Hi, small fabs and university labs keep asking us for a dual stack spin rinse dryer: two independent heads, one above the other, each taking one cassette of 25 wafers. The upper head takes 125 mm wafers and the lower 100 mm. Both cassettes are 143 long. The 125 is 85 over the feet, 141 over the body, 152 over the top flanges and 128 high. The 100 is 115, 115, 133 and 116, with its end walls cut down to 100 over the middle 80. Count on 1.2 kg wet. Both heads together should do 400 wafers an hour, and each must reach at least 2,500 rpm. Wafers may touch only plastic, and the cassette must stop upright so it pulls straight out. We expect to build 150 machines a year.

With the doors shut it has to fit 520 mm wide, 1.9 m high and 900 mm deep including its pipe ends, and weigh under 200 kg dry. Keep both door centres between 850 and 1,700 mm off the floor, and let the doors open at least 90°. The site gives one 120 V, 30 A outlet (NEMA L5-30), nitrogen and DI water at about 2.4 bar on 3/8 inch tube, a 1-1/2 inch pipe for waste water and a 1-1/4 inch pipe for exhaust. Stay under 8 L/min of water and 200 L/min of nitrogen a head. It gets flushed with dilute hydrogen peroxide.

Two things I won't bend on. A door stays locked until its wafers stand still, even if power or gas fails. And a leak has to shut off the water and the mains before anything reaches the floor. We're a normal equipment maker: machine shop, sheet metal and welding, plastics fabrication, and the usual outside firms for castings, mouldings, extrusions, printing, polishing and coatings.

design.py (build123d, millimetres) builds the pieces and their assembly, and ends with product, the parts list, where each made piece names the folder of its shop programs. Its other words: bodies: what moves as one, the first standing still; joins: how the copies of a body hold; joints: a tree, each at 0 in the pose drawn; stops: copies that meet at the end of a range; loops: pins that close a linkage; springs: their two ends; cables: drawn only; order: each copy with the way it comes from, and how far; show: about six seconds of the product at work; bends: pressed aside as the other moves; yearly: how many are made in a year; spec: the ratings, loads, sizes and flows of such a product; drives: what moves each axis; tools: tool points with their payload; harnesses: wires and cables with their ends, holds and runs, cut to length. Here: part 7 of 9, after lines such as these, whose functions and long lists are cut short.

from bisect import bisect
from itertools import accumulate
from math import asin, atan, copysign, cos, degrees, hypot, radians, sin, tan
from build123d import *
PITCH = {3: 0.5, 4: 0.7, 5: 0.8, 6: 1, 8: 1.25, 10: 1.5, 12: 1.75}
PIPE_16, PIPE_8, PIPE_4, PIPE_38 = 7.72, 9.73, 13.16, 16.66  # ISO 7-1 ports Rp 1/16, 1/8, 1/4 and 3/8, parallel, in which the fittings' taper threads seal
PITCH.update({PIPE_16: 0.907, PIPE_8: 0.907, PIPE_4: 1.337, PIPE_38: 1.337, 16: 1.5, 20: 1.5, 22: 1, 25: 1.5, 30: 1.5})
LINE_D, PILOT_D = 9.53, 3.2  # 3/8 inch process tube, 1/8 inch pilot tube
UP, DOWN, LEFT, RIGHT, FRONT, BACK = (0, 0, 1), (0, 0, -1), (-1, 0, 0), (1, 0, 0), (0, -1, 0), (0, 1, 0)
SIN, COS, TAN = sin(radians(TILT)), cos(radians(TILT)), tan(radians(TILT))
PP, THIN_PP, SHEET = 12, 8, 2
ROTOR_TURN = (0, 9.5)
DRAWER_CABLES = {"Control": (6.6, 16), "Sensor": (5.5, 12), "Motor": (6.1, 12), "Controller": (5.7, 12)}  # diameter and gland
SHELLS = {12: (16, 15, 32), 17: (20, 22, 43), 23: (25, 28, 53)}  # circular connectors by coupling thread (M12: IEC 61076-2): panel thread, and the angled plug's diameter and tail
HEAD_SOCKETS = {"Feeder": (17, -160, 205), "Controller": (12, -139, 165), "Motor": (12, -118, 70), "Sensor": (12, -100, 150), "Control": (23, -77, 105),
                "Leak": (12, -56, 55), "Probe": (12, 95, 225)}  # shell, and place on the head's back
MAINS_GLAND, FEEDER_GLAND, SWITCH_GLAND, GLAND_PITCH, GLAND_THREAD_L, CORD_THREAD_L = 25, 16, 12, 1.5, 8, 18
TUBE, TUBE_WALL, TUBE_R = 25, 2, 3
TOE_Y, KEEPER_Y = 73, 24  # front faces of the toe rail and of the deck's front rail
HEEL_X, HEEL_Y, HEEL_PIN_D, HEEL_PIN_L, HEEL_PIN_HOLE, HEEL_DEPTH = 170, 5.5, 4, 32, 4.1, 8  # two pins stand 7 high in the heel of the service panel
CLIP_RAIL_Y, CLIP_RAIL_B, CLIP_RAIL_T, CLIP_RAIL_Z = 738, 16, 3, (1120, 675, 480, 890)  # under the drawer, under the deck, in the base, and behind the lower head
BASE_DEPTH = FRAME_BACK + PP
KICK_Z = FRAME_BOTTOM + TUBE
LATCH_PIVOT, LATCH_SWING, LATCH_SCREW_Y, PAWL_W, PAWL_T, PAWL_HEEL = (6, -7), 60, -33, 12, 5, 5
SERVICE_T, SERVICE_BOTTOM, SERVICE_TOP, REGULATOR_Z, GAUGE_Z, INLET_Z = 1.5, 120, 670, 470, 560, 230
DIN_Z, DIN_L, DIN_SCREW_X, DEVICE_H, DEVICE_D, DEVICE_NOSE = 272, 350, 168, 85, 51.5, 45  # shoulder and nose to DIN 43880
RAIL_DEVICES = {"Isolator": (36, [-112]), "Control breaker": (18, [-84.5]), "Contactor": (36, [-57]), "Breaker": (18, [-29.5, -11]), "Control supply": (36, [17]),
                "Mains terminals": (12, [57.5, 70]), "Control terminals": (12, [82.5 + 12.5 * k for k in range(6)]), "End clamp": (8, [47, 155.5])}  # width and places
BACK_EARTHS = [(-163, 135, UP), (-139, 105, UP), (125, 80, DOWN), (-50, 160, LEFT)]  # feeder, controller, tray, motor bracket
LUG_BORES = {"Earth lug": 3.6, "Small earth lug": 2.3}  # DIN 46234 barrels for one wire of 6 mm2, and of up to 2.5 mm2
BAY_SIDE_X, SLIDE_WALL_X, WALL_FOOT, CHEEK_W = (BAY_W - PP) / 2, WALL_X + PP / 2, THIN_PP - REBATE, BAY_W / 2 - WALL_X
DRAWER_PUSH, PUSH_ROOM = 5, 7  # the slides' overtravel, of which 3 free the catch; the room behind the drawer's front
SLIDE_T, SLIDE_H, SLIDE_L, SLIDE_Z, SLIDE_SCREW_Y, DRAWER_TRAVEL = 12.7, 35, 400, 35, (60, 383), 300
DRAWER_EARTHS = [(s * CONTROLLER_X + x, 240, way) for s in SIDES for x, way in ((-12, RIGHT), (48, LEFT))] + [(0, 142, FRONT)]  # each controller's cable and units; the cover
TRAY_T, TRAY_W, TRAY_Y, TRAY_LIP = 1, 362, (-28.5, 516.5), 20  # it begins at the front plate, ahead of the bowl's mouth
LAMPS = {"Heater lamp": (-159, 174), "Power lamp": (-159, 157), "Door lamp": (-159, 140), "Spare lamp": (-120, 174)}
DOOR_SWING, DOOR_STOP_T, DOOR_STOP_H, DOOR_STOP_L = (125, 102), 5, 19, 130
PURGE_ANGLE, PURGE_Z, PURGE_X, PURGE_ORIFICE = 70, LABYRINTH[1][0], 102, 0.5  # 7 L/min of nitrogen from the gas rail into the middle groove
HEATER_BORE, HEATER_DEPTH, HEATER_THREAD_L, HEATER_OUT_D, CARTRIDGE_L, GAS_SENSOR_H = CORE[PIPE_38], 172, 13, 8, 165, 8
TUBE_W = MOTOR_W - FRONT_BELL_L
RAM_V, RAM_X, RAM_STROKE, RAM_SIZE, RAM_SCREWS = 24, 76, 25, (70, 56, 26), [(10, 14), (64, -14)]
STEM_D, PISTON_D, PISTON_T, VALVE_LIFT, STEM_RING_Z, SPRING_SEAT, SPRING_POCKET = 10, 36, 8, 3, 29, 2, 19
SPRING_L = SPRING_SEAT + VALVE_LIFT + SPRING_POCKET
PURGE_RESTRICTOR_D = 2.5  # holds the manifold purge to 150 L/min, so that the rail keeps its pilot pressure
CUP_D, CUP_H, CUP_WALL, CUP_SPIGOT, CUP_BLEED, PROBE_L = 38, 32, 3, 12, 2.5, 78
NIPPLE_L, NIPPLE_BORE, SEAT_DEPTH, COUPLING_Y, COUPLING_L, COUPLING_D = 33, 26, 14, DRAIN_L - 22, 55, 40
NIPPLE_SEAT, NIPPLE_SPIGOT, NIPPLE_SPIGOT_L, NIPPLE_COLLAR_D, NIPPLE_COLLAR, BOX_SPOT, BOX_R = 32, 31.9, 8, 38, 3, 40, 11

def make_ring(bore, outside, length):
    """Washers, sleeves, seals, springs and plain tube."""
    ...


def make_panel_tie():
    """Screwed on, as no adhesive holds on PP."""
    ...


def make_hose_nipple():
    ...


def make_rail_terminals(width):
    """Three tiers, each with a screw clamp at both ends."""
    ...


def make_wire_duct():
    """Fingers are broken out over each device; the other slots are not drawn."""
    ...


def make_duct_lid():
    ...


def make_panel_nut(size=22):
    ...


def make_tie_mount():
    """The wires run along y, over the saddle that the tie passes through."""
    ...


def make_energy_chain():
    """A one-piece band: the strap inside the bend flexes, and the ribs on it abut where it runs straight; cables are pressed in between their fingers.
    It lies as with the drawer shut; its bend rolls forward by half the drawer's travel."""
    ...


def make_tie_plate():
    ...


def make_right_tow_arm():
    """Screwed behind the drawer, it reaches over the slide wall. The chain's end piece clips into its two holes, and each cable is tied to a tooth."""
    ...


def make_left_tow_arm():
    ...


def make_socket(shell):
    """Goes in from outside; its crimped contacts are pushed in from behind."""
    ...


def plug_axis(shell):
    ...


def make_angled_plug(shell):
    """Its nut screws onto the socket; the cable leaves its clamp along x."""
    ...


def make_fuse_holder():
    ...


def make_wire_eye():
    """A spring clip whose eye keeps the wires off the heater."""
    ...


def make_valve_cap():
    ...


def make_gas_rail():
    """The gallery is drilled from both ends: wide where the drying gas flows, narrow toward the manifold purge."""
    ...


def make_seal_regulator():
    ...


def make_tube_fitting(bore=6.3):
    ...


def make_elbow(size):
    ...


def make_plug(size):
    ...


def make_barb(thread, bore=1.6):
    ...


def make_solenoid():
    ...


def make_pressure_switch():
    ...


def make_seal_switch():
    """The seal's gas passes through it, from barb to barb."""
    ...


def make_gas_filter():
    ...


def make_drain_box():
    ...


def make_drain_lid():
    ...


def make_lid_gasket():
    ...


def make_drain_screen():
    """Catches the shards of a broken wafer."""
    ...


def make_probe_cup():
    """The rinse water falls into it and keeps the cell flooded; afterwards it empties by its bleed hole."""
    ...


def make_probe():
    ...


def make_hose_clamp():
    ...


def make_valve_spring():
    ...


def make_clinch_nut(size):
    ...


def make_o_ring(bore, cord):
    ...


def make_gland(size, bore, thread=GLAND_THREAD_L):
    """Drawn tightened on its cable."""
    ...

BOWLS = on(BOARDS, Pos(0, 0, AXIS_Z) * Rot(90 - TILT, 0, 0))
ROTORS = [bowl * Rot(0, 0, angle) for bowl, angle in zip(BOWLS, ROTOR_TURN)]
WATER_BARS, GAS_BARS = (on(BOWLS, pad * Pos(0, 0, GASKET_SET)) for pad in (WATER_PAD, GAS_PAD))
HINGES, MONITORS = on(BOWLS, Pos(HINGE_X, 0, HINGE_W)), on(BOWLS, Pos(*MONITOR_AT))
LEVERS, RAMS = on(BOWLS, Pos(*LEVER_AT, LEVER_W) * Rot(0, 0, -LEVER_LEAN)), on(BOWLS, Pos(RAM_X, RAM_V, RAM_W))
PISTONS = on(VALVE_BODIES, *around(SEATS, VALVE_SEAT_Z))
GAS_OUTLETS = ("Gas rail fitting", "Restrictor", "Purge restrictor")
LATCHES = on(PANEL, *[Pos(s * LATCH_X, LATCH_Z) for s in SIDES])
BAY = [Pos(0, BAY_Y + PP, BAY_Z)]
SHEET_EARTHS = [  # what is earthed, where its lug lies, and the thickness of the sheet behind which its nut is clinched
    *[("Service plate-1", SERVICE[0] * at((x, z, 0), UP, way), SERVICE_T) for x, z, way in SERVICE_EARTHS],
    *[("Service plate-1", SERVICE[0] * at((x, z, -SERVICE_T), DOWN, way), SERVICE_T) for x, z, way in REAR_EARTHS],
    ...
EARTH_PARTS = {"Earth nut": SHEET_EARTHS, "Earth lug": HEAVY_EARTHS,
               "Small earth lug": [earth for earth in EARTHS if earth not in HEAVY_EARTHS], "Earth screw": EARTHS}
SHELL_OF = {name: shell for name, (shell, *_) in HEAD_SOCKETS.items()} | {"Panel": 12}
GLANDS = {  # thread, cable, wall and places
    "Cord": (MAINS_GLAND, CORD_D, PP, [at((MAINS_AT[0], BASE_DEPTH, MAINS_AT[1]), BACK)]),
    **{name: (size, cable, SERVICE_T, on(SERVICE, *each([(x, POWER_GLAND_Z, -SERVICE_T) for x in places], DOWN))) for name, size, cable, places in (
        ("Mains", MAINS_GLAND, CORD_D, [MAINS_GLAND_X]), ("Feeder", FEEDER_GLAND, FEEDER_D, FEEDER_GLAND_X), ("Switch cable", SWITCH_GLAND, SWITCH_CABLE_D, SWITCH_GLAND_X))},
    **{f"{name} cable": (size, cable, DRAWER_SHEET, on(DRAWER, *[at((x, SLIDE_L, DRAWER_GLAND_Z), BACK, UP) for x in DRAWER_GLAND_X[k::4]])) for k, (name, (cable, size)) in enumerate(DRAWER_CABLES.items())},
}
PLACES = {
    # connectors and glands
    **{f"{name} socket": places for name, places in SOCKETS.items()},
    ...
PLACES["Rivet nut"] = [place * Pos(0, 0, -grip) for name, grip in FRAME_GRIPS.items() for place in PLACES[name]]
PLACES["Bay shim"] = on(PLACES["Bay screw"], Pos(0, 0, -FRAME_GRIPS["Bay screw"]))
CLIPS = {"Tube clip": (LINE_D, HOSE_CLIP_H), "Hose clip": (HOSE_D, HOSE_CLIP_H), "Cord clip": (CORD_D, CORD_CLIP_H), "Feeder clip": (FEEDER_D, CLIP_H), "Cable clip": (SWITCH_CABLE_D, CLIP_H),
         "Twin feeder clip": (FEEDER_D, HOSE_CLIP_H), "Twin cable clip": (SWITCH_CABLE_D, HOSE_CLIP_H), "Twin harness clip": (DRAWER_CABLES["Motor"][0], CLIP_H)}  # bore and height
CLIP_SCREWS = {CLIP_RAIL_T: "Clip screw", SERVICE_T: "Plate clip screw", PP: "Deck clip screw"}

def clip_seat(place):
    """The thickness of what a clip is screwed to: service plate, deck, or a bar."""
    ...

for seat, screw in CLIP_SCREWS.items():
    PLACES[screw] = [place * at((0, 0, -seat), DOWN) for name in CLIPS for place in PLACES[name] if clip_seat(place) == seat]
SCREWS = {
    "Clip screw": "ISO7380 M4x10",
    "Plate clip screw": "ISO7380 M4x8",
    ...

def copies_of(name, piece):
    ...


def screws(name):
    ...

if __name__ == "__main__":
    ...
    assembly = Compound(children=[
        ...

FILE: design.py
        *copies_of("Piston O-ring", make_o_ring(32, 2)),  # Piston O-ring
        *copies_of("Valve spring", make_valve_spring()),  # Valve spring
        *copies_of("Valve cap", make_valve_cap()),  # Valve cap
        *screws("Valve screw"),  # Valve screw
        *screws("Valve foot screw"),  # Valve foot screw
        *copies_of("Valve fitting", make_tube_fitting()),  # Valve fitting
        *copies_of("Check valve", make_tube_fitting()),  # Check valve
        *copies_of("Valve elbow", make_elbow(PIPE_4)),  # Valve elbow
        *copies_of("Pilot barb", make_barb(8)),  # Pilot barb
        *copies_of("Gas rail", make_gas_rail()),  # Gas rail
        *screws("Gas rail screw"),  # Gas rail screw
        *copies_of("Gas rail nut", make_clinch_nut(4)),  # Gas rail nut
        *copies_of("Gas rail plug", make_plug(PIPE_4)),  # Gas rail plug
        *copies_of("Gas rail fitting", make_tube_fitting()),  # Gas rail fitting
        *copies_of("Restrictor", make_tube_fitting(0.6)),  # Restrictor
        *copies_of("Purge restrictor", make_tube_fitting(PURGE_RESTRICTOR_D)),  # Purge restrictor
        *copies_of("Seal regulator", make_seal_regulator()),  # Seal regulator
        *copies_of("Seal valve", make_solenoid()),  # Seal valve
        *copies_of("Seal pressure switch", make_seal_switch()),  # Seal pressure switch
        *screws("Seal switch screw"),  # Seal switch screw
        *copies_of("Purge orifice", make_barb(4, PURGE_ORIFICE)),  # Purge orifice
        *copies_of("Solenoid", make_solenoid()),  # Solenoid
        *copies_of("Supply pressure switch", make_pressure_switch()),  # Supply pressure switch
        *copies_of("Gas filter", make_gas_filter()),  # Gas filter
        *copies_of("Filter elbow", make_elbow(PIPE_8)),  # Filter elbow
        *copies_of("Drain box", make_drain_box()),  # Drain box
        *copies_of("Lid gasket", make_lid_gasket()),  # Lid gasket
        *copies_of("Drain lid", make_drain_lid()),  # Drain lid
        *copies_of("Drain screen", make_drain_screen()),  # Drain screen
        *copies_of("Probe cup", make_probe_cup()),  # Probe cup
        *copies_of("Probe", make_probe()),  # Probe
        *screws("Lid screw"),  # Lid screw
        *screws("Box screw"),  # Box screw
        *screws("Box top screw"),  # Box top screw
        *copies_of("Box nut", make_clinch_nut(4)),  # Box nut
        *copies_of("Hose nipple", make_hose_nipple()),  # Hose nipple
        *copies_of("Hose cuff", make_ring(31, COUPLING_D, NIPPLE_L - NIPPLE_COLLAR)),  # Hose cuff
        *copies_of("Cuff clamp", make_hose_clamp()),  # Cuff clamp
        *copies_of("Drain coupling", make_ring(31, COUPLING_D, COUPLING_L)),  # Drain coupling
        *copies_of("Hose clamp", make_hose_clamp()),  # Hose clamp
        *copies_of("Control terminals", make_rail_terminals(RAIL_DEVICES["Control terminals"][0])),  # Control terminals
        *copies_of("Wire duct", make_wire_duct()),  # Wire duct
        *copies_of("Duct lid", make_duct_lid()),  # Duct lid
        *screws("Duct screw"),  # Duct screw
        *copies_of("Energy chain", make_energy_chain()),  # Energy chain
        *copies_of("Tie plate", make_tie_plate()),  # Tie plate
        *screws("Trough screw"),  # Trough screw
        *copies_of("Left tow arm", make_left_tow_arm()),  # Left tow arm
        *copies_of("Right tow arm", make_right_tow_arm()),  # Right tow arm
        *screws("Tow arm screw"),  # Tow arm screw
        *copies_of("Tow arm nut", make_clinch_nut(4)),  # Tow arm nut
        *copies_of("Fuse holder", make_fuse_holder()),  # Fuse holder
        *copies_of("Fuse holder nut", make_panel_nut(16)),  # Fuse holder nut
        *copies_of("Wire eye", make_wire_eye()),  # Wire eye
        *copies_of("Panel tie", make_panel_tie()),  # Panel tie
        *copies_of("Back tie", make_tie_mount()),  # Back tie
        *copies_of("Tray tie", make_tie_mount()),  # Tray tie
        *copies_of("Rail tie", make_tie_mount()),  # Rail tie
        *copies_of("Cord gland", make_gland(*GLANDS["Cord"][:2], CORD_THREAD_L)),  # Cord gland
        *copies_of("Cord gland nut", make_panel_nut(GLANDS["Cord"][0])),  # Cord gland nut
        *copies_of("Mains gland", make_gland(*GLANDS["Mains"][:2])),  # Mains gland
        *copies_of("Mains gland nut", make_panel_nut(GLANDS["Mains"][0])),  # Mains gland nut
        *copies_of("Feeder gland", make_gland(*GLANDS["Feeder"][:2])),  # Feeder gland
        *copies_of("Feeder gland nut", make_panel_nut(GLANDS["Feeder"][0])),  # Feeder gland nut
        *copies_of("Switch cable gland", make_gland(*GLANDS["Switch cable"][:2])),  # Switch cable gland
        *copies_of("Switch cable gland nut", make_panel_nut(GLANDS["Switch cable"][0])),  # Switch cable gland nut
        *copies_of("Control cable gland", make_gland(*GLANDS["Control cable"][:2])),  # Control cable gland
        *copies_of("Control cable gland nut", make_panel_nut(GLANDS["Control cable"][0])),  # Control cable gland nut
        *copies_of("Sensor cable gland", make_gland(*GLANDS["Sensor cable"][:2])),  # Sensor cable gland
        *copies_of("Sensor cable gland nut", make_panel_nut(GLANDS["Sensor cable"][0])),  # Sensor cable gland nut

        *copies_of("Motor cable gland", make_gland(*GLANDS["Motor cable"][:2])),  # Motor cable gland
        *copies_of("Motor cable gland nut", make_panel_nut(GLANDS["Motor cable"][0])),  # Motor cable gland nut
        *copies_of("Controller cable gland", make_gland(*GLANDS["Controller cable"][:2])),  # Controller cable gland
        *copies_of("Controller cable gland nut", make_panel_nut(GLANDS["Controller cable"][0])),  # Controller cable gland nut
        *copies_of("Feeder socket", make_socket(SHELL_OF["Feeder"])),  # Feeder socket
        *copies_of("Feeder socket nut", make_panel_nut(SHELLS[SHELL_OF["Feeder"]][0])),  # Feeder socket nut
        *copies_of("Feeder plug", make_angled_plug(SHELL_OF["Feeder"])),  # Feeder plug
        *copies_of("Controller socket", make_socket(SHELL_OF["Controller"])),  # Controller socket
        *copies_of("Controller socket nut", make_panel_nut(SHELLS[SHELL_OF["Controller"]][0])),  # Controller socket nut
        *copies_of("Controller plug", make_angled_plug(SHELL_OF["Controller"])),  # Controller plug
        *copies_of("Motor socket", make_socket(SHELL_OF["Motor"])),  # Motor socket
        *copies_of("Motor socket nut", make_panel_nut(SHELLS[SHELL_OF["Motor"]][0])),  # Motor socket nut
        *copies_of("Motor plug", make_angled_plug(SHELL_OF["Motor"])),  # Motor plug
        *copies_of("Sensor socket", make_socket(SHELL_OF["Sensor"])),  # Sensor socket
        *copies_of("Sensor socket nut", make_panel_nut(SHELLS[SHELL_OF["Sensor"]][0])),  # Sensor socket nut
        *copies_of("Sensor plug", make_angled_plug(SHELL_OF["Sensor"])),  # Sensor plug
        *copies_of("Control socket", make_socket(SHELL_OF["Control"])),  # Control socket
        *copies_of("Control socket nut", make_panel_nut(SHELLS[SHELL_OF["Control"]][0])),  # Control socket nut
        *copies_of("Control plug", make_angled_plug(SHELL_OF["Control"])),  # Control plug
        *copies_of("Leak socket", make_socket(SHELL_OF["Leak"])),  # Leak socket
        *copies_of("Leak socket nut", make_panel_nut(SHELLS[SHELL_OF["Leak"]][0])),  # Leak socket nut
        *copies_of("Leak plug", make_angled_plug(SHELL_OF["Leak"])),  # Leak plug
        *copies_of("Probe socket", make_socket(SHELL_OF["Probe"])),  # Probe socket
        *copies_of("Probe socket nut", make_panel_nut(SHELLS[SHELL_OF["Probe"]][0])),  # Probe socket nut
        *copies_of("Probe plug", make_angled_plug(SHELL_OF["Probe"])),  # Probe plug
        *copies_of("Panel socket", make_socket(SHELL_OF["Panel"])),  # Panel socket
        *copies_of("Panel socket nut", make_panel_nut(SHELLS[SHELL_OF["Panel"]][0])),  # Panel socket nut
        *copies_of("Panel plug", make_angled_plug(SHELL_OF["Panel"])),  # Panel plug
    ])

# ================================================================ product
WHITE, NATURAL, BLACK, GREY, RED, GREEN = "#eceeea plastic", "#efeadc plastic", "black plastic", "#b9bcbd plastic", "#b5262c plastic", "#1c6b3c plastic"
BRUSHED, POLISHED = "brushed stainless steel", "polished stainless steel"
SS304, SS316, HARD_STAINLESS, SPRING_STEEL, ALU = "stainless steel 304", "stainless steel 316L", "stainless steel 17-4PH", "stainless spring steel 301", "aluminium 6061-T6"
HEADS, BASE_SIDES = ("upper", "lower"), ("Left base side", "Right base side")
VALVE_NAMES = ("drying valve", "idle purge valve", "manifold purge valve", "rinse valve")
DRAWER_GLANDS = [f"{name} cable {part}" for name in DRAWER_CABLES for part in ("gland", "gland nut")]
BUTTON_STROKE, PANEL_PULL, TOP_RPM = 3, 100, 2800
COPIES = {f"{name}-{k + 1}": place for name, places in PLACES.items() for k, place in enumerate(places)}
OUT, IN, SLOPE_UP, SLOPE_DOWN = (0, -COS, SIN), (0, COS, -SIN), (0, SIN, COS), (0, -SIN, -COS)


def made(material, finish, **more):
    return {"material": material, "finish": finish, **more}


def bought(name, finish, material, grams, threads=()):
    return {"bought": name, "finish": finish, "material": material, "grams": grams, **({"threads": threads} if threads else {})}


def standard(name, material=SS304, finish=BRUSHED):
    return {"bought": name, "material": material, "finish": finish}


def male(size, start, end, pitch=None):
    return [{"male": True, "d": size, "pitch": pitch or PITCH[size], "from": [0, 0, start], "to": [0, 0, end]}]


def female(size, start, end, points=((0, 0),)):
    return [{"male": False, "d": size, "pitch": PITCH[size], "from": [x, y, start], "to": [x, y, end]} for x, y in points]


def every(*names):
    return [f"{name}-{k + 1}" for name in names for k in range(len(PLACES[name]))]


def of(index, *names, among=2):
    """The copies that belong to one head, one side or one valve."""
    return [copy for name in names for count in [len(PLACES[name]) // among] for copy in every(name)[index * count:(index + 1) * count]]


def one(index, name):
    return of(index, name)[0]


def earthing(copy, names=EARTH_PARTS):
    """The parts of a copy's earthing points."""
    return [part for name in names for part, (earthed, *_) in zip(every(name), EARTH_PARTS[name]) if earthed == copy]


def point(place, *local):
    return [round(v, 3) for v in (place * Pos(*local or (0, 0, 0))).position]


def heading(place, way=UP):
    return [round(v, 5) for v in (place * Pos(*way)).position - place.position]


def rotor_parts(head):
    """Front, back, welded bars and weights, retaining rods, their sleeves and screws."""
    rods = slice(0, 1) if head == 0 else slice(1, 3)
    return (("Rotor ring-1", "Rotor face-1")[head], f"{HEADS[head].title()} rotor back-1", of(head, "Rotor rail") + every("Side rod") * (head == 0), every("Balance weight") * (head == 1),
            every("Retaining rod")[rods], every("Rod sleeve")[rods], every("Rod screw")[2 * rods.start:2 * rods.stop])


# ---------------------------------------------------------------- what moves
bodies, joints, stops, drives, loops, springs = {"frame": ["Post-1"]}, [], [], [], [], []


def moving(name, copies, kind, origin, axis, carrier="frame", **more):
    bodies[name] = copies
    joints.append({"name": name, "type": kind, "on": carrier, "moves": name, "at": origin, "axis": axis, **more})


def push_button(name, switch, cap, carrier="frame"):
    # the switch's own spring brings its button back; only the emergency stop stays in, until it is released
    moving(name, [cap], "slide", point(COPIES[cap]), heading(COPIES[cap], DOWN), carrier, range=[0, BUTTON_STROKE], holds_by=[switch, cap])
    stops.extend({"joint": name, "at": end, "between": [cap, switch]} for end in (0, BUTTON_STROKE))


for h, head in enumerate(HEADS):
    front, back, *fitted = rotor_parts(h)
    moving(f"{head} rotor", [front, back, *sum(fitted, []), *of(h, "Motor shaft", "Motor magnets", "Bearing inner ring", "Key", "Drive plate", "Shaft cap", "Cap O-ring", "Screw O-ring", "Shaft screw", "Rotor screw",
                                                                "Cam", "Speed disc", "Shaft washer", "Shaft nut")], "hinge", point(BOWLS[h], 0, 0, TUBE_W), OUT)
    drives.append({"joint": f"{head} rotor", "by": of(h, "Motor stator", "Motor magnets"), "rated": 1.28, "peak": 3.8, "speed": TOP_RPM * 6, "brake": False})  # the drive brakes it electrically

    moving(f"{head} door", of(h, "Door ring", "Door window", "Door seal", "Seal base", "Window screw", "Feed O-ring", "Feed fitting", "Door magnet", "Magnet screw", "Hinge leaf", "Leaf screw", "Barrel nut", "Hinge bush", "Door handle", "Handle screw"),
           "hinge", point(HINGES[h]), SLOPE_DOWN, range=[0, DOOR_SWING[h]], holds_by="hand")  # its weight keeps it shut, and open past 90 degrees; from the start until standstill the swollen seal locks it, with or without power and gas
    stops.append({"joint": f"{head} door", "at": 0, "between": of(h, "Door ring", "Door bumper")})
    stops.append({"joint": f"{head} door", "at": DOOR_SWING[h], "between": (["Door ring-1", "Stop pad-1"], ["Door ring-2", "Lower hood side-1"])[h]})

    moving(f"{head} positioner", of(h, "Positioner rod", "Clevis", "Clevis pin", "Clevis clip"), "slide", point(RAMS[h]), LEFT, range=[0, RAM_STROKE], after={f"{head} rotor": -ROTOR_TURN[h]})
    drives.append({"joint": f"{head} positioner", "by": of(h, "Positioner cylinder", "Positioner rod"), "rated": 145, "peak": 160, "speed": 50, "brake": False})  # 2.4 bar, less its spring
    stops.extend({"joint": f"{head} positioner", "at": end, "between": of(h, "Positioner rod", "Positioner cylinder")} for end in (0, RAM_STROKE))
    moving(f"{head} lever", of(h, "Positioner lever", "Follower stud", "Follower nut"), "hinge", point(LEVERS[h]), OUT)
    loops.append({"between": [f"{head} lever", f"{head} positioner"], "type": "slot", "at": point(COPIES[one(h, "Clevis")]), "axis": OUT, "along": heading(LEVERS[h], BACK)})
    moving(f"{head} roller", of(h, "Follower roller"), "hinge", point(COPIES[one(h, "Follower roller")]), OUT, f"{head} lever")

    for k, valve in enumerate(VALVE_NAMES, 4 * h):
        name, piston = f"{head} {valve}", f"Valve piston-{k + 1}"
        moving(name, of(k, "Valve piston", "Seat O-ring", "Stem O-ring", "Piston O-ring", among=8), "slide", point(PISTONS[k]), UP, range=[0, VALVE_LIFT])
        drives.append({"joint": name, "by": [f"Valve cylinder-{k // 2 + 1}", piston], "rated": 194, "peak": 225, "speed": 30, "brake": False})  # 939 mm2 at 2.07 and 2.4 bar
        stops.extend({"joint": name, "at": end, "between": [piston, copy]} for end, copy in ((0, f"Valve body-{k // 2 + 1}"), (VALVE_LIFT, f"Valve cap-{k // 2 + 1}")))
        spring = f"Valve spring-{k + 1}"
        springs.append({"copy": spring, "from": [name, point(COPIES[spring])], "to": ["frame", point(COPIES[spring], 0, 0, SPRING_L)]})

    push_button(f"{head} start", one(h, "Start switch"), f"{head.title()} start button-1")
    push_button(f"{head} stop", one(h, "Stop switch"), one(h, "Stop button"))

moving("drawer", every("Drawer front", "Drawer tray", "Drawer front screw", "Drawer cover", "Drawer cover screw", *DRAWER_GLANDS, "Slide runner", "Runner screw", "Standoff",
                       "Logic board", "Logic board screw", "Power supply", "Motor drive", "Module screw", "Keypad", "Drawer cover nut", "Left tow arm", "Right tow arm", "Tow arm screw", "Tow arm nut", "Tie mount",
                       "Fan", "Fan screw", "Fan nut") + earthing("Drawer tray-1") + earthing("Drawer cover-1"),
       "slide", point(BAY[0], 0, 0, SLIDE_Z), FRONT, range=[-DRAWER_PUSH, DRAWER_TRAVEL], holds_by=["Slide channel-1", "Slide runner-1"])  # the slides' own catch holds it at 0, and a push past that frees it
stops.extend({"joint": "drawer", "at": end, "between": ["Slide runner-1", "Slide channel-1"]} for end in (-DRAWER_PUSH, DRAWER_TRAVEL))
# with both latches open the service panel can rise 13, off its heel pins and hook screws, and is then taken away forward; the joint is the part of that way which the pins guide
moving("service panel", every("Service panel", "Kick panel", "Panel hook", "Panel clip", "Panel clip screw", "Panel tie", "Pane", "Pane screw", "Latch body", "Latch bracket", "Latch screw", "Emergency switch", "Off switch", "On switch", "Base button nut"),
       "slide", [0, TOE_Y + PP / 2, KICK_Z], UP, range=[0, HEEL_PIN_L - TUBE - 1], lifts_off=True, after={"left latch": LATCH_SWING, "right latch": LATCH_SWING})
stops.append({"joint": "service panel", "at": 0, "between": ["Kick panel-1", "Toe rail-1"]})
for k, side in enumerate(("left", "right")):
    moving(f"{side} latch", of(k, "Latch lever", "Latch pawl", "Pawl screw"), "hinge", point(LATCHES[k], 0, *LATCH_PIVOT), LEFT, "service panel", range=[0, LATCH_SWING], holds_by=of(k, "Latch body", "Latch lever"))
    stops.extend({"joint": f"{side} latch", "at": end, "between": of(k, "Latch lever", "Latch body")} for end in (0, LATCH_SWING))
for name, piece in (("emergency stop", "Emergency"), ("power off", "Off"), ("power on", "On")):
    push_button(name, f"{piece} switch-1", f"{piece} button-1", "service panel")

# ---------------------------------------------------------------- what is welded, bonded, pressed or clamped
joins = []


def join(how, firsts, seconds):
    joins.extend([a, b, how] for a in firsts for b in seconds)


def tube_at(spot):
    """The frame tube whose middle line passes nearest."""
    tubes = {copy: Axis(point(COPIES[copy]), way) for name, way in (("Post", UP), ("Bay rail", BACK), ("Cross rail", RIGHT), ("Keeper rail", RIGHT), ("Toe rail", RIGHT)) for copy in every(name)}
    return min(tubes, key=lambda copy: (spot - tubes[copy].position).cross(tubes[copy].direction).length)


for k in range(2):  # left and right: TIG welds in the frame, hot-air welds in the PP
    posts, cross = of(k, "Post"), every("Cross rail")
    low, deck, top = of(k, "Side rail")
    join("weld", [low, deck, top, one(k, "Bay rail")], posts)
    join("weld", [cross[0], cross[5], *of(k, "Toe nose", "Deck nose")], posts[:1])
    join("weld", [cross[1], cross[4], cross[7], *every("Clip rail")], posts[1:])
    join("weld", [cross[2], "Keeper rail-1"], of(k, "Deck nose"))
    join("weld", [cross[3]], [deck])
    join("weld", ["Clip gantry-1"], [low])
    join("weld", [cross[6]], of(k, "Bay rail"))
    join("weld", ["Toe rail-1"], of(k, "Toe nose", "Heel pin"))
    for post, cap, foot in zip(posts, of(k, "Post cap"), of(k, "Foot block")):
        join("weld", [cap, foot], [post])
    join("weld", of(k, "Deck strip"), every(BASE_SIDES[k]))
    join("weld", of(k, "Bay side", "Slide wall", "Bay cheek"), ["Bay floor-1"])
    join("weld", of(k, "Bay cheek"), of(k, "Bay side"))
for nut in every("Rivet nut"):
    join("crimp", [nut], [tube_at(COPIES[nut].position)])
join("weld", every("Kick panel", "Panel hook"), ["Service panel-1"])
joins += [[union, stub, "crimp"] for union, stub in zip(every("Inlet union", "Inlet valve"), every("Inlet stub"))]  # the union's nut squeezes its ferrule onto the stub, and can be undone
join("weld", every("Drain header", "Drain outlet", "Exhaust stub"), ["Utility panel-1"])
join("weld", every("Pan corner"), ["Leak pan-1"])
join("weld", ["Drip shield-1"], ["Service plate-1"])
join("rests", ["Leak pan-1"], ["Bottom pan-1"])
join("glue", ["Pan leak switch-1"], ["Leak pan-1"])
join("clamp", ["Duct lid-1"], ["Wire duct-1"])
join("clamp", every(*RAIL_DEVICES), ["DIN rail-1"])  # each snaps on by a spring clip, which is not drawn
join("press", every("Standoff", "Drawer cover nut", "Tow arm nut"), ["Drawer tray-1"])  # self-clinching, like all pressed nuts: the sheet flows into an undercut, which is not drawn
join("press", every("Service plate nut"), ["Service plate-1"])
join("press", every("Inlet bracket nut"), ["Inlet bracket-1"])
joins += [[nut, sheet, "press"] for nut, (sheet, *_) in zip(every("Earth nut"), SHEET_EARTHS)]
join("glue", every("Keypad"), ["Drawer cover-1"])
join("weld", ["Door stop-1"], ["Front plate-1"])
join("glue", ["Stop pad-1"], ["Door stop-1"])  # the door presses it squarely onto the bond
for h in range(2):
    front, back, bars, weights, *_ = rotor_parts(h)
    join("weld", bars, [front, back])
    join("weld", weights, [front])
    join("weld", of(h, "Bowl ring", "Bowl back", "Bowl cradle", "Manifold pad"), of(h, "Bowl shell"))
    join("weld", of(h, "Bowl hub", "Drain tube"), of(h, "Bowl back"))
    join("weld", of(h, "Tray corner", "Overflow baffle"), of(h, "Drip tray"))
    join("weld", of(h, "Plate arm", "Hinge bar"), of(h, "Front plate"))
    join("weld", [one(h, "Plate arm"), *of(h, "Top hinge block", "Bottom hinge block")], of(h, "Hinge bar"))
    join("weld", every(f"{HEADS[h].title()} hood side"), every(f"{HEADS[h].title()} hood top"))
    join("weld", of(h, "Hose nipple")[:2], of(h, "Drain box"))
    join("weld", of(h, "Hose nipple")[2:], ["Drain header-1"])
    join("glue", of(h, "Switched blanket", "Plain blanket"), of(h, "Bowl shell"))  # silicone adhesive
    join("glue", of(h, "Door seal"), of(h, "Seal base"))  # hot vulcanised between flat platens, and proved under water at 2 bar before it is fitted; the gas shears the laps with 0.2 MPa
    join("press", of(h, "Seal base"), of(h, "Door window"))
    join("glue", of(h, "Reed switch", "Door bumper"), of(h, "Front plate"))
    join("glue", of(h, "Motor stator"), of(h, "Motor tube"))  # retaining compound
    join("glue", of(h, "Motor magnets"), of(h, "Motor shaft"))  # likewise: the peak torque shears it with 0.05 MPa
    join("press", of(h, "Bearing inner ring", "Key"), of(h, "Motor shaft"))
    join("press", of(h, "Bridge nut", "Gas rail nut"), of(h, "Valve bridge"))
    join("press", of(h, "Box nut"), of(h, "Head back"))
    join("press", of(h, "Hinge bush"), of(h, "Hinge leaf"))  # bushes are sold oversize, and drawn as they sit
    join("clamp", of(h, "Heater thermostat", "Wire eye"), of(h, "Heater body"))
    join("press", [one(h, "Drain tube"), one(h, "Hose nipple")], of(h, "Drain coupling"))  # hoses and cuffs are stretched over their stubs, and the clips hold them
    join("clamp", of(h, "Hose clamp"), of(h, "Drain coupling"))
    for nipple, cuff, clamp in zip(of(h, "Hose nipple")[1:], of(h, "Hose cuff"), of(h, "Cuff clamp")):
        joins += [[nipple, cuff, "press"], [clamp, cuff, "clamp"]]
    join("glue", of(h, "Tie mount"), of(h, "Power supply"))
    join("glue", of(h, "Front tie")[:2], of(h, "Hinge bar"))
    join("glue", of(h, "Front tie")[2:], of(h, "Front plate"))
    join("glue", of(h, "Bridge tie"), of(h, "Valve bridge"))
    join("glue", of(h, "Bowl tie"), of(h, "Bowl back"))
    join("glue", of(h, "Back tie"), of(h, "Head back"))
    join("glue", of(h, "Rail tie"), of(h, "Gas rail"))
    join("glue", of(h, "Tray tie", "Tray leak switch"), of(h, "Drip tray"))
    join("rests", of(h, "Drain screen"), of(h, "Drain box"))
    join("weld", of(h, "Probe cup"), of(h, "Drain screen"))


# ---------------------------------------------------------------- order of assembly
def first(copy):
    return [{"put": [copy]}]


def put(copies, way, travel):
    return [{"put": list(copies), "from": list(way), "travel": travel}]


def fit(copies, travel=None, way=UP):
    """Screws, nuts and fittings, each along its own axis."""
    steps = {}
    for copy in copies:
        name = copy.rpartition("-")[0]
        steps.setdefault((name, tuple(heading(COPIES[copy], way))), []).append(copy)
    return [{"put": same, "from": list(axis), "travel": travel or int(SCREWS[name].split("x")[1]) + 2} for (name, axis), same in steps.items()]


def first_earthed(copy):
    return first(copy) + fit(earthing(copy, ["Earth nut"]), 8)


def earth_stack(copy, k=0):
    """Lug and screw of a copy's k-th earthing point."""
    screw = earthing(copy, ["Earth screw"])[k]
    return [min(earthing(copy, LUG_BORES), key=lambda lug: (COPIES[lug].position - COPIES[screw].position).length), screw]


def bond(copy, *points):
    """The lugs come crimped to their wires, and are screwed down when these are laid."""
    return fit([part for k in points or [0] for part in earth_stack(copy, k)], 8)


def clips_on(seat):
    """Under the deck, clips come in through the open front of the base. Those behind a rail go on first, and their screws come round under it."""
    clips, fasteners = [clip for clip in every(*CLIPS) if clip_seat(COPIES[clip]) == seat], every(CLIP_SCREWS[seat])
    if seat == PP:
        return [{"put": [clip], "path": [[0, 0, -100], [0, -BASE_DEPTH, 0]]} for clip in clips] + fit(fasteners)
    behind = {clip: screw for clip, screw in zip(clips, fasteners) if clip in every("Twin harness clip")}
    return (fit(behind, 20) + [{"put": [screw], "path": [[0, -15, 0], [0, 0, -40], [0, 80, 0]]} for screw in behind.values()]
            + fit([clip for clip in clips if clip not in behind], 20) + fit([screw for screw in fasteners if screw not in behind.values()]))


def from_the_side(copies, *moves):
    """What is reached from the nearer side of the machine; moves lead from its place to where the way is free."""
    return [{"put": [copy], "path": [*moves, [150 if COPIES[copy].position.X > 0 else -150, 0, 0]]} for copy in copies]


def group(name, steps, way, travel, lift=0):
    """Built aside, then brought in; lift: how far it is lowered at the end, behind a rail or lip."""
    lowered = [{"put": [f"@{name}"], "path": [[0, 0, lift], [travel * v for v in way]]}]
    return [{"group": name, "steps": steps}] + (lowered if lift else put([f"@{name}"], way, travel))


def ladder_steps(k):
    return first(one(k, "Post")) + put(of(k, "Side rail", "Bay rail"), BACK, 30) + put(of(k, "Post")[1:], BACK, 30) + put(of(k, "Toe nose", "Deck nose"), FRONT, 30) + put(of(k, "Post cap"), UP, 20) + put(of(k, "Foot block"), DOWN, 20)


def frame_steps():
    return (ladder_steps(0) + put(every("Cross rail", "Clip rail"), RIGHT, 30) + group("right ladder", ladder_steps(1), RIGHT, 30) + put(every("Keeper rail", "Toe rail"), FRONT, 30) + fit(every("Heel pin"), 30)
            + put(["Clip gantry-1"], UP, 30) + fit(every("Rivet nut"), 15) + put(["Bottom pan-1"], DOWN, 30) + fit(every("Pan screw"))
            + group("leak pan", first_earthed("Leak pan-1") + put(every("Pan corner"), UP, 30) + put(["Pan leak switch-1"], UP, 10), BACK, 600, lift=30)
            + [step for foot, nut in zip(every("Levelling foot", "Anchor foot"), every("Foot nut")) for step in group(f"leg {foot[-1]}", first(foot) + put([nut], UP, 55), DOWN, 50)]
            + clips_on(CLIP_RAIL_T) + put(["Deck-1"], FRONT, 760) + fit(every("Deck screw", "Ledge screw")) + clips_on(PP))


def service_steps():
    rail = first("DIN rail-1") + [step for copy in sorted(every(*RAIL_DEVICES), key=lambda copy: COPIES[copy].position.X) for step in put([copy], RIGHT, DIN_L)]
    return (first("Service plate-1") + put(["Drip shield-1"], BACK, 10) + fit(earthing("Service plate-1", ["Earth nut"]) + every("Service plate nut"), 8)
            + put(every("Gas regulator", "Water regulator"), BACK, 45) + fit(every("Regulator nut"), 45)
            + fit(every("Gauge", "Gauge nut", "Mains gland", "Mains gland nut", "Feeder gland", "Feeder gland nut", "Switch cable gland", "Switch cable gland nut", "Panel socket", "Panel socket nut"), 30)
            + clips_on(SERVICE_T) + group("mains gear", rail, FRONT, 20) + put(["Wire duct-1"], FRONT, 20) + fit(every("DIN rail screw", "Duct screw"))
            + bond("Service plate-1", 4, 5) + bond("Service plate-1", 0, 1) + put(["Duct lid-1"], FRONT, 10))


def utility_steps():
    return (first("Utility panel-1") + put(["Drain header-1"], FRONT, 20) + put(every("Drain outlet", "Exhaust stub"), BACK, 20) + put(every("Hose nipple")[2::3], UP, 15)
            + fit(every("Hose cuff", "Cuff clamp")[1::2], 35) + fit(every("Inlet stub", "Inlet nut", "Inlet union", "Inlet valve", "Cord gland", "Cord gland nut"), 45)
            + group("inlet bracket", first("Inlet bracket-1") + fit(every("Inlet bracket nut"), 5), DOWN, 20) + fit(every("Inlet bracket washer"), 5) + fit(every("Inlet bracket screw", "Inlet valve screw")))


def panel_steps():
    buttons = [step for name in ("Emergency", "Off", "On") for step in put(every(f"{name} switch", f"{name} button"), FRONT, 50)]
    latches = [step for k in range(2) for step in put(of(k, "Latch body", "Latch lever"), FRONT, 45)]
    return (first("Service panel-1") + put(["Kick panel-1"], DOWN, 20) + put(every("Panel hook", "Pane", "Panel clip", "Panel tie"), BACK, 10) + fit(every("Pane screw", "Panel clip screw"))
            + buttons + fit(every("Base button nut"), 35) + latches + put(every("Latch bracket"), BACK, 15) + fit(every("Latch screw")))


def bay_steps():
    slides = [step for k, way in enumerate((RIGHT, LEFT)) for step in put(of(k, "Slide channel", "Slide runner"), way, 20)]
    return first("Bay floor-1") + put(every("Bay side", "Slide wall"), UP, 20) + put(every("Bay cheek"), FRONT, 20) + slides + fit(every("Channel screw"))


def drawer_steps():
    tray = (first_earthed("Drawer tray-1") + put(every("Standoff"), DOWN, 12) + fit(every("Drawer cover nut", "Tow arm nut"), 5) + put(["Drawer front-1"], FRONT, 10) + fit(every("Drawer front screw"))
            + put(every("Fan"), UP, 80) + fit(every("Fan screw")) + fit(every("Fan nut"), 8) + fit(every(*DRAWER_GLANDS), 10)
            + put(every("Power supply", "Motor drive"), UP, 80) + fit(every("Module screw")) + put(every("Tie mount"), UP, 50))
    cover = first_earthed("Drawer cover-1") + bond("Drawer cover-1") + put(every("Keypad"), UP, 20)
    runner_screws = [{"put": [screw], "path": [[7 * v for v in heading(COPIES[screw])], [0, -8, 0], [0, 0, 110]]} for screw in every("Runner screw")]
    return (group("drawer tray", tray, UP, 130) + runner_screws + put(every("Logic board"), UP, 120) + fit(every("Logic board screw"))
            + put(every("Tie plate"), UP, 130) + put(every("Left tow arm", "Right tow arm"), BACK, 20) + fit(every("Tow arm screw")) + put(every("Energy chain"), UP, 130)
            + [{"put": [screw], "path": [[0, 0, 68], [copysign(SLIDE_WALL_X, COPIES[screw].position.X) - COPIES[screw].position.X, 0, 0], [0, 0, 60]]} for screw in every("Trough screw")]
            + bond("Drawer tray-1", *range(len(DRAWER_EARTHS))) + group("drawer cover", cover, UP, 60) + fit(every("Drawer cover screw")))


def bowl_steps(h):
    head = HEADS[h]
    back = first(one(h, "Bowl back")) + put(of(h, "Bowl hub"), IN, 15) + put(of(h, "Drain tube"), IN, 15)
    water = first(one(h, "Water manifold")) + fit(of(h, "Nozzle", "Water plug", "Spray fitting"), 12)
    gas = (first(one(h, "Gas manifold")) + fit(of(h, "Heater O-ring", "Heater body"), 15) + fit(of(h, "Wire eye"), 55, FRONT) + fit(of(h, "Heater thermostat"), 40, BACK) + fit(of(h, "Heater screw"))
           + fit(of(h, "Gas plug", "Heater elbow", "Heater pressure switch"), 10) + fit(of(h, "Gas sensor"), 60))
    return (first(one(h, "Bowl shell")) + put(of(h, "Bowl cradle"), SLOPE_DOWN, 100) + fit(of(h, "Manifold pad"), 15) + put(of(h, "Bowl ring"), OUT, 15) + group(f"{head} bowl back", back, IN, 15)
            + fit(of(h, "Purge barb"), 8) + fit(of(h, "Switched blanket", "Plain blanket"), 3, RIGHT) + fit(of(h, "Manifold gasket", "Bowl tie"), 10)
            + group(f"{head} water manifold", water, heading(WATER_BARS[h]), 20) + group(f"{head} gas manifold", gas, heading(GAS_BARS[h]), 20) + fit(of(h, "Manifold screw")))


def motor_steps(h):
    head = HEADS[h]
    bearings = list(zip(of(h, "Bearing inner ring"), of(h, "Bearing outer ring")))
    shaft = first(one(h, "Motor shaft")) + put(of(h, "Motor magnets"), IN, 180) + put(bearings[0], OUT, 70)
    tube = first(one(h, "Motor tube")) + put(of(h, "Motor stator"), IN, 105)
    return (first(one(h, "Front bell")) + put(of(h, "Wave washer"), IN, 25) + group(f"{head} shaft", shaft, IN, 75) + group(f"{head} stator", tube, IN, 210) + fit(of(h, "Front bell screw"))
            + put(of(h, "Rear bell"), IN, 95) + put(bearings[1], IN, 80) + put(of(h, "Fluid seal"), OUT, 55) + put(of(h, "Seal circlip"), OUT, 45) + fit(of(h, "Motor gland"), 12)
            + [{"put": [key], "path": [[8 * v for v in heading(ROTORS[h], RIGHT)], [60 * v for v in way]]} for key, way in zip(of(h, "Key"), (OUT, IN))])


def positioner_steps(h):
    head = HEADS[h]
    ram = [{"put": of(h, "Positioner cylinder", "Positioner rod")}] + put(of(h, "Clevis"), LEFT, 12) + fit(of(h, "Cylinder barb"), 8)
    lever = first(one(h, "Positioner lever")) + put(of(h, "Follower stud", "Follower roller"), IN, 20) + fit(of(h, "Follower nut"), 8) + put(of(h, "Lever post"), OUT, 10)
    linkage = ram + group(f"{head} lever", lever, LEFT, 25) + put(of(h, "Clevis pin"), IN, 18) + put(of(h, "Clevis clip"), SLOPE_DOWN, 10)
    return (group(f"{head} linkage", linkage, IN, 70) + fit(of(h, "Lever washer"), 10) + fit(of(h, "Lever post screw", "Lever screw", "Cylinder screw"))
            + put(of(h, "Cam"), IN, 65) + put(of(h, "Speed disc"), IN, 25) + fit(of(h, "Shaft washer", "Shaft nut"), 25)
            + fit(of(h, "Sensor post"), 10) + put(of(h, "Speed sensor"), LEFT, 20) + fit(of(h, "Sensor screw")))


def rotor_steps(h):
    front, back, bars, weights, rods, sleeves, screws = rotor_parts(h)
    sleeved = [step for rod, sleeve in zip(rods, sleeves) for step in group(f"sleeved rod {rod[-1]}", first(rod) + put([sleeve], OUT, 155), SLOPE_UP, 70)]
    return first(back) + put(bars, OUT, 20) + put([front], OUT, 20) + fit(weights, 30, FRONT) + sleeved + fit(screws)


def spinner_steps(h):
    head = HEADS[h]
    cap = first(one(h, "Shaft cap")) + put(of(h, "Cap O-ring"), IN, 5) + put(of(h, "Screw O-ring"), OUT, 8)
    coupling = first(one(h, "Drain coupling")) + put(of(h, "Hose clamp")[:1], FRONT, 20) + put(of(h, "Hose clamp")[1:], BACK, 20)
    return (bowl_steps(h) + group(f"{head} motor", motor_steps(h), IN, 45) + fit(of(h, "Flange screw")) + put(of(h, "Motor bracket"), IN, 65)
            + bond(one(h, "Motor bracket")) + fit(of(h, "Rear bell screw"))
            + [step for rod, way in zip(of(h, "Tie rod"), (LEFT, RIGHT)) for step in put([rod], way, 30)] + fit(of(h, "Tie rod screw"))
            + put(of(h, "Drive plate"), OUT, 250) + group(f"{head} shaft cap", cap, OUT, 210) + fit(of(h, "Shaft screw")) + positioner_steps(h)
            + group(f"{head} rotor", rotor_steps(h), OUT, 210) + fit(of(h, "Rotor screw")) + group(f"{head} coupling", coupling, BACK, 30))


def valve_steps(k):
    pick = lambda *names: of(k, *names, among=4)
    pistons = [step for n in (2 * k + 1, 2 * k + 2) for step in group(f"piston {n}", first(f"Valve piston-{n}") + put([f"Stem O-ring-{n}"], DOWN, 36) + put([f"Piston O-ring-{n}"], UP, 8), UP, 62)]
    actuator = first(*pick("Valve cylinder")) + pistons + put(pick("Valve diaphragm"), DOWN, 30) + put(pick("Seat O-ring"), DOWN, 5)
    return (first(*pick("Valve body")) + group(f"actuator {k + 1}", actuator, UP, 28) + put(pick("Valve spring"), UP, 20) + put(pick("Valve cap"), UP, 22)
            + fit(pick("Valve screw")) + fit(of(k // 2, ("Valve fitting", "Check valve")[k % 2]) + pick("Valve elbow", "Pilot barb"), 12))


def bridge_steps(h):
    rail = first(one(h, "Gas rail")) + fit(of(h, "Gas rail plug", *GAS_OUTLETS, "Seal regulator", "Seal valve", "Solenoid", "Purge orifice", "Supply pressure switch", "Gas filter", "Filter elbow", "Rail tie"), 12)
    return (first(one(h, "Valve bridge")) + fit(of(h, "Bridge nut", "Gas rail nut", "Bridge tie"), 5) + put(of(h, "Edge grommet"), UP, 10)
            + [step for k in (2 * h, 2 * h + 1) for step in group(f"twin valve {k + 1}", valve_steps(k), UP, 20)]
            + fit(of(h, "Seal pressure switch"), 10) + fit(of(h, "Valve foot screw", "Seal switch screw"))
            + group(f"{HEADS[h]} gas rail", rail, BACK, 60) + fit(of(h, "Gas rail screw")))  # the rail slides onto its three straight tubes


def door_steps(h):
    bladder = first(one(h, "Seal base")) + put(of(h, "Door seal"), IN, 15)
    window = first(one(h, "Door window")) + group(f"{HEADS[h]} bladder", bladder, IN, 20)
    leaf = first(one(h, "Hinge leaf")) + fit(of(h, "Hinge bush"), 15)
    return (first(one(h, "Door ring")) + put(of(h, "Feed O-ring", "Door magnet", "Barrel nut"), IN, 20) + fit(of(h, "Feed fitting"), 14, DOWN) + group(f"{HEADS[h]} window", window, IN, 10) + fit(of(h, "Window screw", "Magnet screw"))
            + group(f"{HEADS[h]} leaf", leaf, LEFT, 10) + fit(of(h, "Leaf screw")) + put(of(h, "Door handle"), RIGHT, 10) + fit(of(h, "Handle screw")))


def front_steps(h):
    return (first(one(h, "Front plate")) + put(of(h, "Plate arm"), BACK, 30) + put(of(h, "Hinge bar"), BACK, 95) + put(of(h, "Top hinge block", "Bottom hinge block"), OUT, 20)
            + (put(["Door stop-1"], OUT, 25) + put(["Stop pad-1"], OUT, 15)) * (h == 0)
            + bond(of(h, "Plate arm")[1]) + put(of(h, *LAMPS, "Feed grommet", "Door bumper"), OUT, 30) + fit(of(h, "Lamp nut"), 30)
            + put([one(h, "Start switch"), f"{HEADS[h].title()} start button-1"], OUT, 50) + put(of(h, "Stop switch", "Stop button"), OUT, 50) + fit(of(h, "Head button nut"), 45)
            + put(of(h, "Monitor", "Monitor lens", "Monitor dial", "Monitor switch"), OUT, 65) + fit(of(h, "Monitor screw")) + put(of(h, "Reed switch", "Front tie"), IN, 25))

def head_steps(h):
    head = HEADS[h]
    sockets = [f"{name} {part}" for name in HEAD_SOCKETS for part in ("socket", "socket nut")]
    back = first_earthed(one(h, "Head back")) + fit(of(h, "Box nut", "Line grommet", "Back tie", *sockets, "Fuse holder", "Fuse holder nut"), 40) + bond(one(h, "Head back"), *range(len(BACK_EARTHS)))
    # whatever is screwed through the drip tray is bedded in silicone sealant, which is not drawn
    tray = first_earthed(one(h, "Drip tray")) + put(of(h, "Tray corner"), UP, 25) + put(of(h, "Overflow baffle"), BACK, 10)
    return (first(one(h, "Head board")) + put(of(h, "Post bush", "Mount bush"), DOWN, 15) + group(f"{head} tray", tray, UP, 15) + bond(one(h, "Drip tray"), 0, 1)
            + put(of(h, "Shock mount", "Arm post", "Strip riser", "Relay block", "Tray leak switch", "Tray tie"), UP, 20)
            + put(of(h, "Terminal strip", "Power strip", "Heater relay"), UP, 20) + fit(of(h, "Mount screw", "Post foot screw", "Terminal screw")) + put(of(h, "Splash cover"), UP, 50) + fit(of(h, "Splash cover screw"))
            + group(f"{head} spinner", spinner_steps(h), UP, 80) + from_the_side(of(h, "Mount nut")[::2], [0, 0, 11], [0, 8, 0]) + from_the_side(of(h, "Mount nut")[1::2], [0, 0, 11], [0, -16, 0])
            + group(f"{head} valve bridge", bridge_steps(h), BACK, 200, lift=TRAY_LIP) + from_the_side(of(h, "Bridge screw")[::2], [0, 0, 50], [0, -30, 0])
            + from_the_side(of(h, "Bridge screw")[1::2], [0, 0, 100]) + group(f"{head} back", back, BACK, 50) + fit(of(h, "Head back screw"))
            + from_the_side(of(h, "Heater cartridge"), [(CARTRIDGE_L + 1) * v for v in IN])
            + group(f"{head} front", front_steps(h), FRONT, 130) + from_the_side(of(h, "Arm screw"), [0, 0, 28]) + group(f"{head} door", door_steps(h), OUT, 60)
            + put(of(h, "Hinge dowel"), SLOPE_UP, 28) + fit(of(h, "Dowel screw")) + put(of(h, "Hinge pin"), SLOPE_DOWN, 28) + fit(of(h, "Hinge nut"), 10))


def drain_steps(h):
    screen = first(one(h, "Drain screen")) + put(of(h, "Probe cup"), UP, 10)
    return (first(one(h, "Drain box")) + fit(of(h, "Hose nipple")[:2], 15) + fit([one(h, "Hose cuff"), one(h, "Cuff clamp")], 35) + group(f"{HEADS[h]} screen", screen, UP, 90)
            + put(of(h, "Lid gasket"), UP, 10) + put(of(h, "Drain lid"), UP, 10) + fit(of(h, "Lid screw")) + fit(of(h, "Probe"), PROBE_L + 5))


def hood_steps(h):
    return first(f"{HEADS[h].title()} hood top-1") + [step for side, way in zip(every(f"{HEADS[h].title()} hood side"), (LEFT, RIGHT)) for step in put([side], way, 10)]


order = (frame_steps() + group("services", service_steps(), FRONT, 260) + fit(every("Service plate screw"))
         + bond("Leak pan-1") + bond("Clip gantry-1")
         + group("drawer bay", bay_steps() + drawer_steps(), DOWN, 130) + put(every("Bay shim"), DOWN, 25) + fit(every("Bay screw")))
for h, head in enumerate(HEADS):
    order += (group(f"{head} drain box", drain_steps(h), UP, 90) + group(f"{head} head", head_steps(h), FRONT, 700) + fit(of(h, "Box screw", "Box top screw"))
              + from_the_side(every(f"{head.title()} head screw")[::2], [0, 0, 100], [0, 60, 0]) + from_the_side(every(f"{head.title()} head screw")[1::2], [0, 0, 80], [0, -15, 0])
              + group(f"{head} hood", hood_steps(h), FRONT, 650) + fit(of(h, "Hood screw")))
order += [{"put": every("Control plug"), "path": [[0, 15, 0], [0, 0, 45]]}]  # the largest plug goes on first
order += fit(every(*[f"{name} plug" for name in HEAD_SOCKETS if name != "Control"]), 10) + group("utility panel", utility_steps(), BACK, 90) + fit(every("Back panel screw")[:4])
order += put(["Mains plug-1"], BACK, 20) + bond("Service plate-1", 2, 3) + group("power cover", first_earthed("Power cover-1") + bond("Power cover-1"), FRONT, 90) + fit(every("Power cover screw"))
order += group("service panel", panel_steps(), FRONT, PANEL_PULL, lift=HEEL_DEPTH) + fit(["Panel plug-1"], 10) + from_the_side(every("Latch pawl", "Pawl screw"), [0, 40, 0], [0, 0, -40])
order += put(["Back panel-1"], BACK, 20) + fit(every("Back panel screw")[4:])
for k, way in enumerate((LEFT, RIGHT)):
    order += group(f"base side {k + 1}", first(f"{BASE_SIDES[k]}-1") + put(of(k, "Deck strip"), (-way[0], 0, 0), 10) + fit(of(k, "Hook screw")), way, 40) + fit(of(k, "Side screw"))

# ---------------------------------------------------------------- wiring and tubing
# Supplies
#   Mains, 120 V 24 A on a 30 A outlet, 6 mm2: cord, isolator, contactor, and a 15 A residual current breaker for each head.
#   Head, 120 V 12 A, 2.5 mm2: feeder, power strip, heater relay. The heaters hang on AWG16 silicone wire, which bears the breaker's 15 A.
#   Controller, 120 V 4 A, 0.75 mm2, behind the 6.3 A fuse on its head's back: motor drive and 24 V supply.
#   Motor, 160 V 3.5 A from the drive, 0.5 mm2, screened from gland to plug.
#   Logic, 24 V 2 A from the controller's supply: fan and logic board. Behind the board's 2 A fuse no wire is under 0.14 mm2. The board gives the keypad 5 V, the drive the Hall sensors.
#   Stop circuit, 24 V 1 A from the control supply, behind the 2 A control breaker: 0.5 mm2.
# Stop circuit: in series the leak switches of upper tray, lower tray and pan, emergency stop, off, on with the holding contact across it, and the contactor's coil, 0.13 A.
#   Pulling a head's leak plug or the panel's plug opens it too. A second auxiliary contact feeds both water inlet valves, 0.3 A each. When the contactor drops,
#   the water is shut off at the inlets, the heaters go off, the drives' dynamic brakes stop the rotors, and every process valve shuts by its spring.
# Door lock: the seal valve latches and its regulator has a check valve, so the seal stays swollen when power or gas fails. Only a pulse on the valve's second coil vents it,
#   and that coil's current runs through the drive's standstill relay, which closes only while the Hall sensors give a valid pattern that doesn't change.
#   The logic board gives the pulse when both the speed sensor and the drive's speed output have been still for 2 s, and no sooner than 15 s after braking began.
#   If the two disagree during a run, it brakes and keeps the door locked. The relay that enables the drive is fed through the door switch and the seal's pressure switch.
# Four cables join each controller to its head, through an energy chain: controller supply, motor, sensors (Hall, speed, gas temperature; screened) and control (24 V, on or off).
#   The left controller serves the upper head. Front plate, bowl and valve bridge each have a harness with one plug on the head's terminal strip.
# Heaters: relay, pressure switch, thermostat, cartridge, 3.1 A; the logic board pulses the relay to hold the gas sensor at 80 C. Relay, thermostat, both blankets, 4.8 A.
# Earth: the cord's core goes to the service plate; from there to frame, leak pan, power cover and feeders; from each head's back to tray, motor bracket and controller cable; from the tray to the front plate;
#   from the drawer tray to its cover, supplies and drives; from each drive to its stator. Every lug lies on bare metal, under a screw and lock washer of its own.
# Inside a head, the screens' drain wires share the clamp of their cable's 0 V. Where two wires share a clamp, they are crimped in one twin ferrule. Ties on the bowl and its tie rods are ETFE.
CONNECTORS = {  # kind, contacts of the socket, and the plug's make; whatever is live when it is pulled has female contacts
    "Feeder": ("M17 power connector, 2 + PE, 630 V 20 A", "male", "M17 3"),
    "Controller": ("M12 power connector, S-coded, 2 + PE, 630 V 12 A", "female", "M12 power 3"),
    "Motor": ("screened M12 power connector, S-coded, 3 + PE, 630 V 12 A", "male", "M12 power 4"),
    "Sensor": ("screened M12 connector, A-coded, 8 pins, 30 V 2 A", "male", "M12 8"),
    "Control": ("M23 signal connector, 19 pins, 63 V 8 A", "male", "M23 19"),
    "Leak": ("M12 connector, A-coded, 4 pins, 250 V 4 A", "male", "M12 4"),
    "Probe": ("screened M12 connector, B-coded, 5 pins, 60 V 4 A", "female", "M12 5"),
    "Panel": ("M12 connector, A-coded, 4 pins, 250 V 4 A", "female", "M12 4"),
}
BOARD_NETS = {  # the logic board's connectors, from pin 1 on
    "J1": ["VIN", "GND"],
    "J2": ["GND", "START", "STOP", "DOOR", "PRESSURE", "SPEED", "PURE", "SEALED", "GAS_TEMP", "+24V", "+24V", "DRY", "IDLE", "SEAL", "UPRIGHT", "PURGE", "RINSE", "SEAL_VENT",
           "GAS_HEAT", "BOWL_HEAT", "DOOR_LAMP", "GND"],
    "J3": ["SETPOINT", "BRAKE", "FAULT", "ENABLE", "ENABLE_RETURN", "SEAL_VENT", "STANDSTILL", "TACHO", "GND", "GND"],
    "J4": ["+5V", "GND", "SDA", "SCL"],
}
CONTROL_PINS, SENSOR_PINS = [2, 3, 4, 5, 7, 1, 8, 12, 13, 14, 15, 11, 16, 17, 18, 19, 20, 21, 10], [6, 9, 22]  # the pins of J2 that the two cables take, core by core
HALL = ["HALL_5V", "HALL_0V", "HALL_A", "HALL_B", "HALL_C"]
COILS = ["DRY", "IDLE", "UPRIGHT", "PURGE", "RINSE"]
STRIP_NETS = {
    "front": ["+24V", "+24V", "GND", "GND", "START", "STOP", "DOOR", "PURE", "DOOR_LAMP", "GAS_HEAT", "BOWL_HEAT"],
    "bowl": [*HALL, "SPEED", "GAS_TEMP", "GND", "GND", "+24V"],
    "valves": ["+24V", "+24V", *COILS, "SEAL", "SEAL_VENT", "PRESSURE", "DOOR", "SEALED"],
}
SIGNAL_AMPS = {"+24V": 0.3, "GND": 0.15, "+5V": 0.2, **dict.fromkeys([*COILS, "SEAL", "SEAL_VENT"], 0.05)}  # the other signals 0.03 at most
CORE_COLOURS = ["white", "brown", "green", "yellow", "grey", "pink", "blue", "red", "black", "violet", "grey-pink", "red-blue", "white-green", "brown-green",
                "white-yellow", "yellow-brown", "white-grey", "grey-brown", "white-pink"]  # DIN 47100
PE, MAINS_AMPS, HEAD_AMPS, CONTROLLER_AMPS, MOTOR_AMPS, GAS_AMPS, BLANKET_AMPS, COIL_AMPS, INLET_AMPS = "green-yellow", 24, 12, 4, 3.5, 3.1, 2.4, 0.13, 0.3
POLES = (("L", "black"), ("N", "white"))
LEAK_NETS = ["STOP_24V", "DRY_1", "DRY_2", "DRY_3"]
PHASES = (("U", "black"), ("V", "brown"), ("W", "grey"))
PROCESS_TUBE, PILOT_TUBE, SEAL_TUBE = ("white PFA hose 9.53x6.35", LINE_D), ("blue PU hose 3.2x1.6", PILOT_D), ("yellow PU hose 3.2x1.6", PILOT_D)
THIN_TUBE = ("white PFA hose 3.2x1.6", PILOT_D)
DRESSED, TWISTED, SLEEVED = {"dressed": True}, {"cover": "twisted"}, {"cover": "sleeve"}
LEAD_STEP = 20  # between the points along which a run is led
harnesses, drain_hoses = [], []


def end_on(copy, by, local, out=UP, row=RIGHT, pins=None, **more):
    """A plug or terminal, given in its piece's coordinates."""
    place = COPIES[copy]
    spots = {"pins": {str(pin): point(place, *spot) for pin, spot in pins.items()}} if pins else {}
    return {"on": copy, "by": by, "at": point(place, *local), "out": heading(place, out), "row": heading(place, row), **spots, **more}


def clamps(copy, spots, out, row=RIGHT, **more):
    """Ferrules in a group of clamps."""
    return end_on(copy, "ferrule", [sum(axis) / len(spots) for axis in zip(*spots.values())], out, row, spots, **more)


def plugged(name, k=0):
    """The angled plug on a panel socket."""
    plug, shell = f"{name} plug-{k + 1}", SHELL_OF[name]
    return {**end_on(plug, CONNECTORS[name][2], (SHELLS[shell][2], 0, plug_axis(shell)), RIGHT, BACK), "on": f"{name} socket-{k + 1}", "drawn": plug, "after": plug, "keyed": "coding, gender and label"}
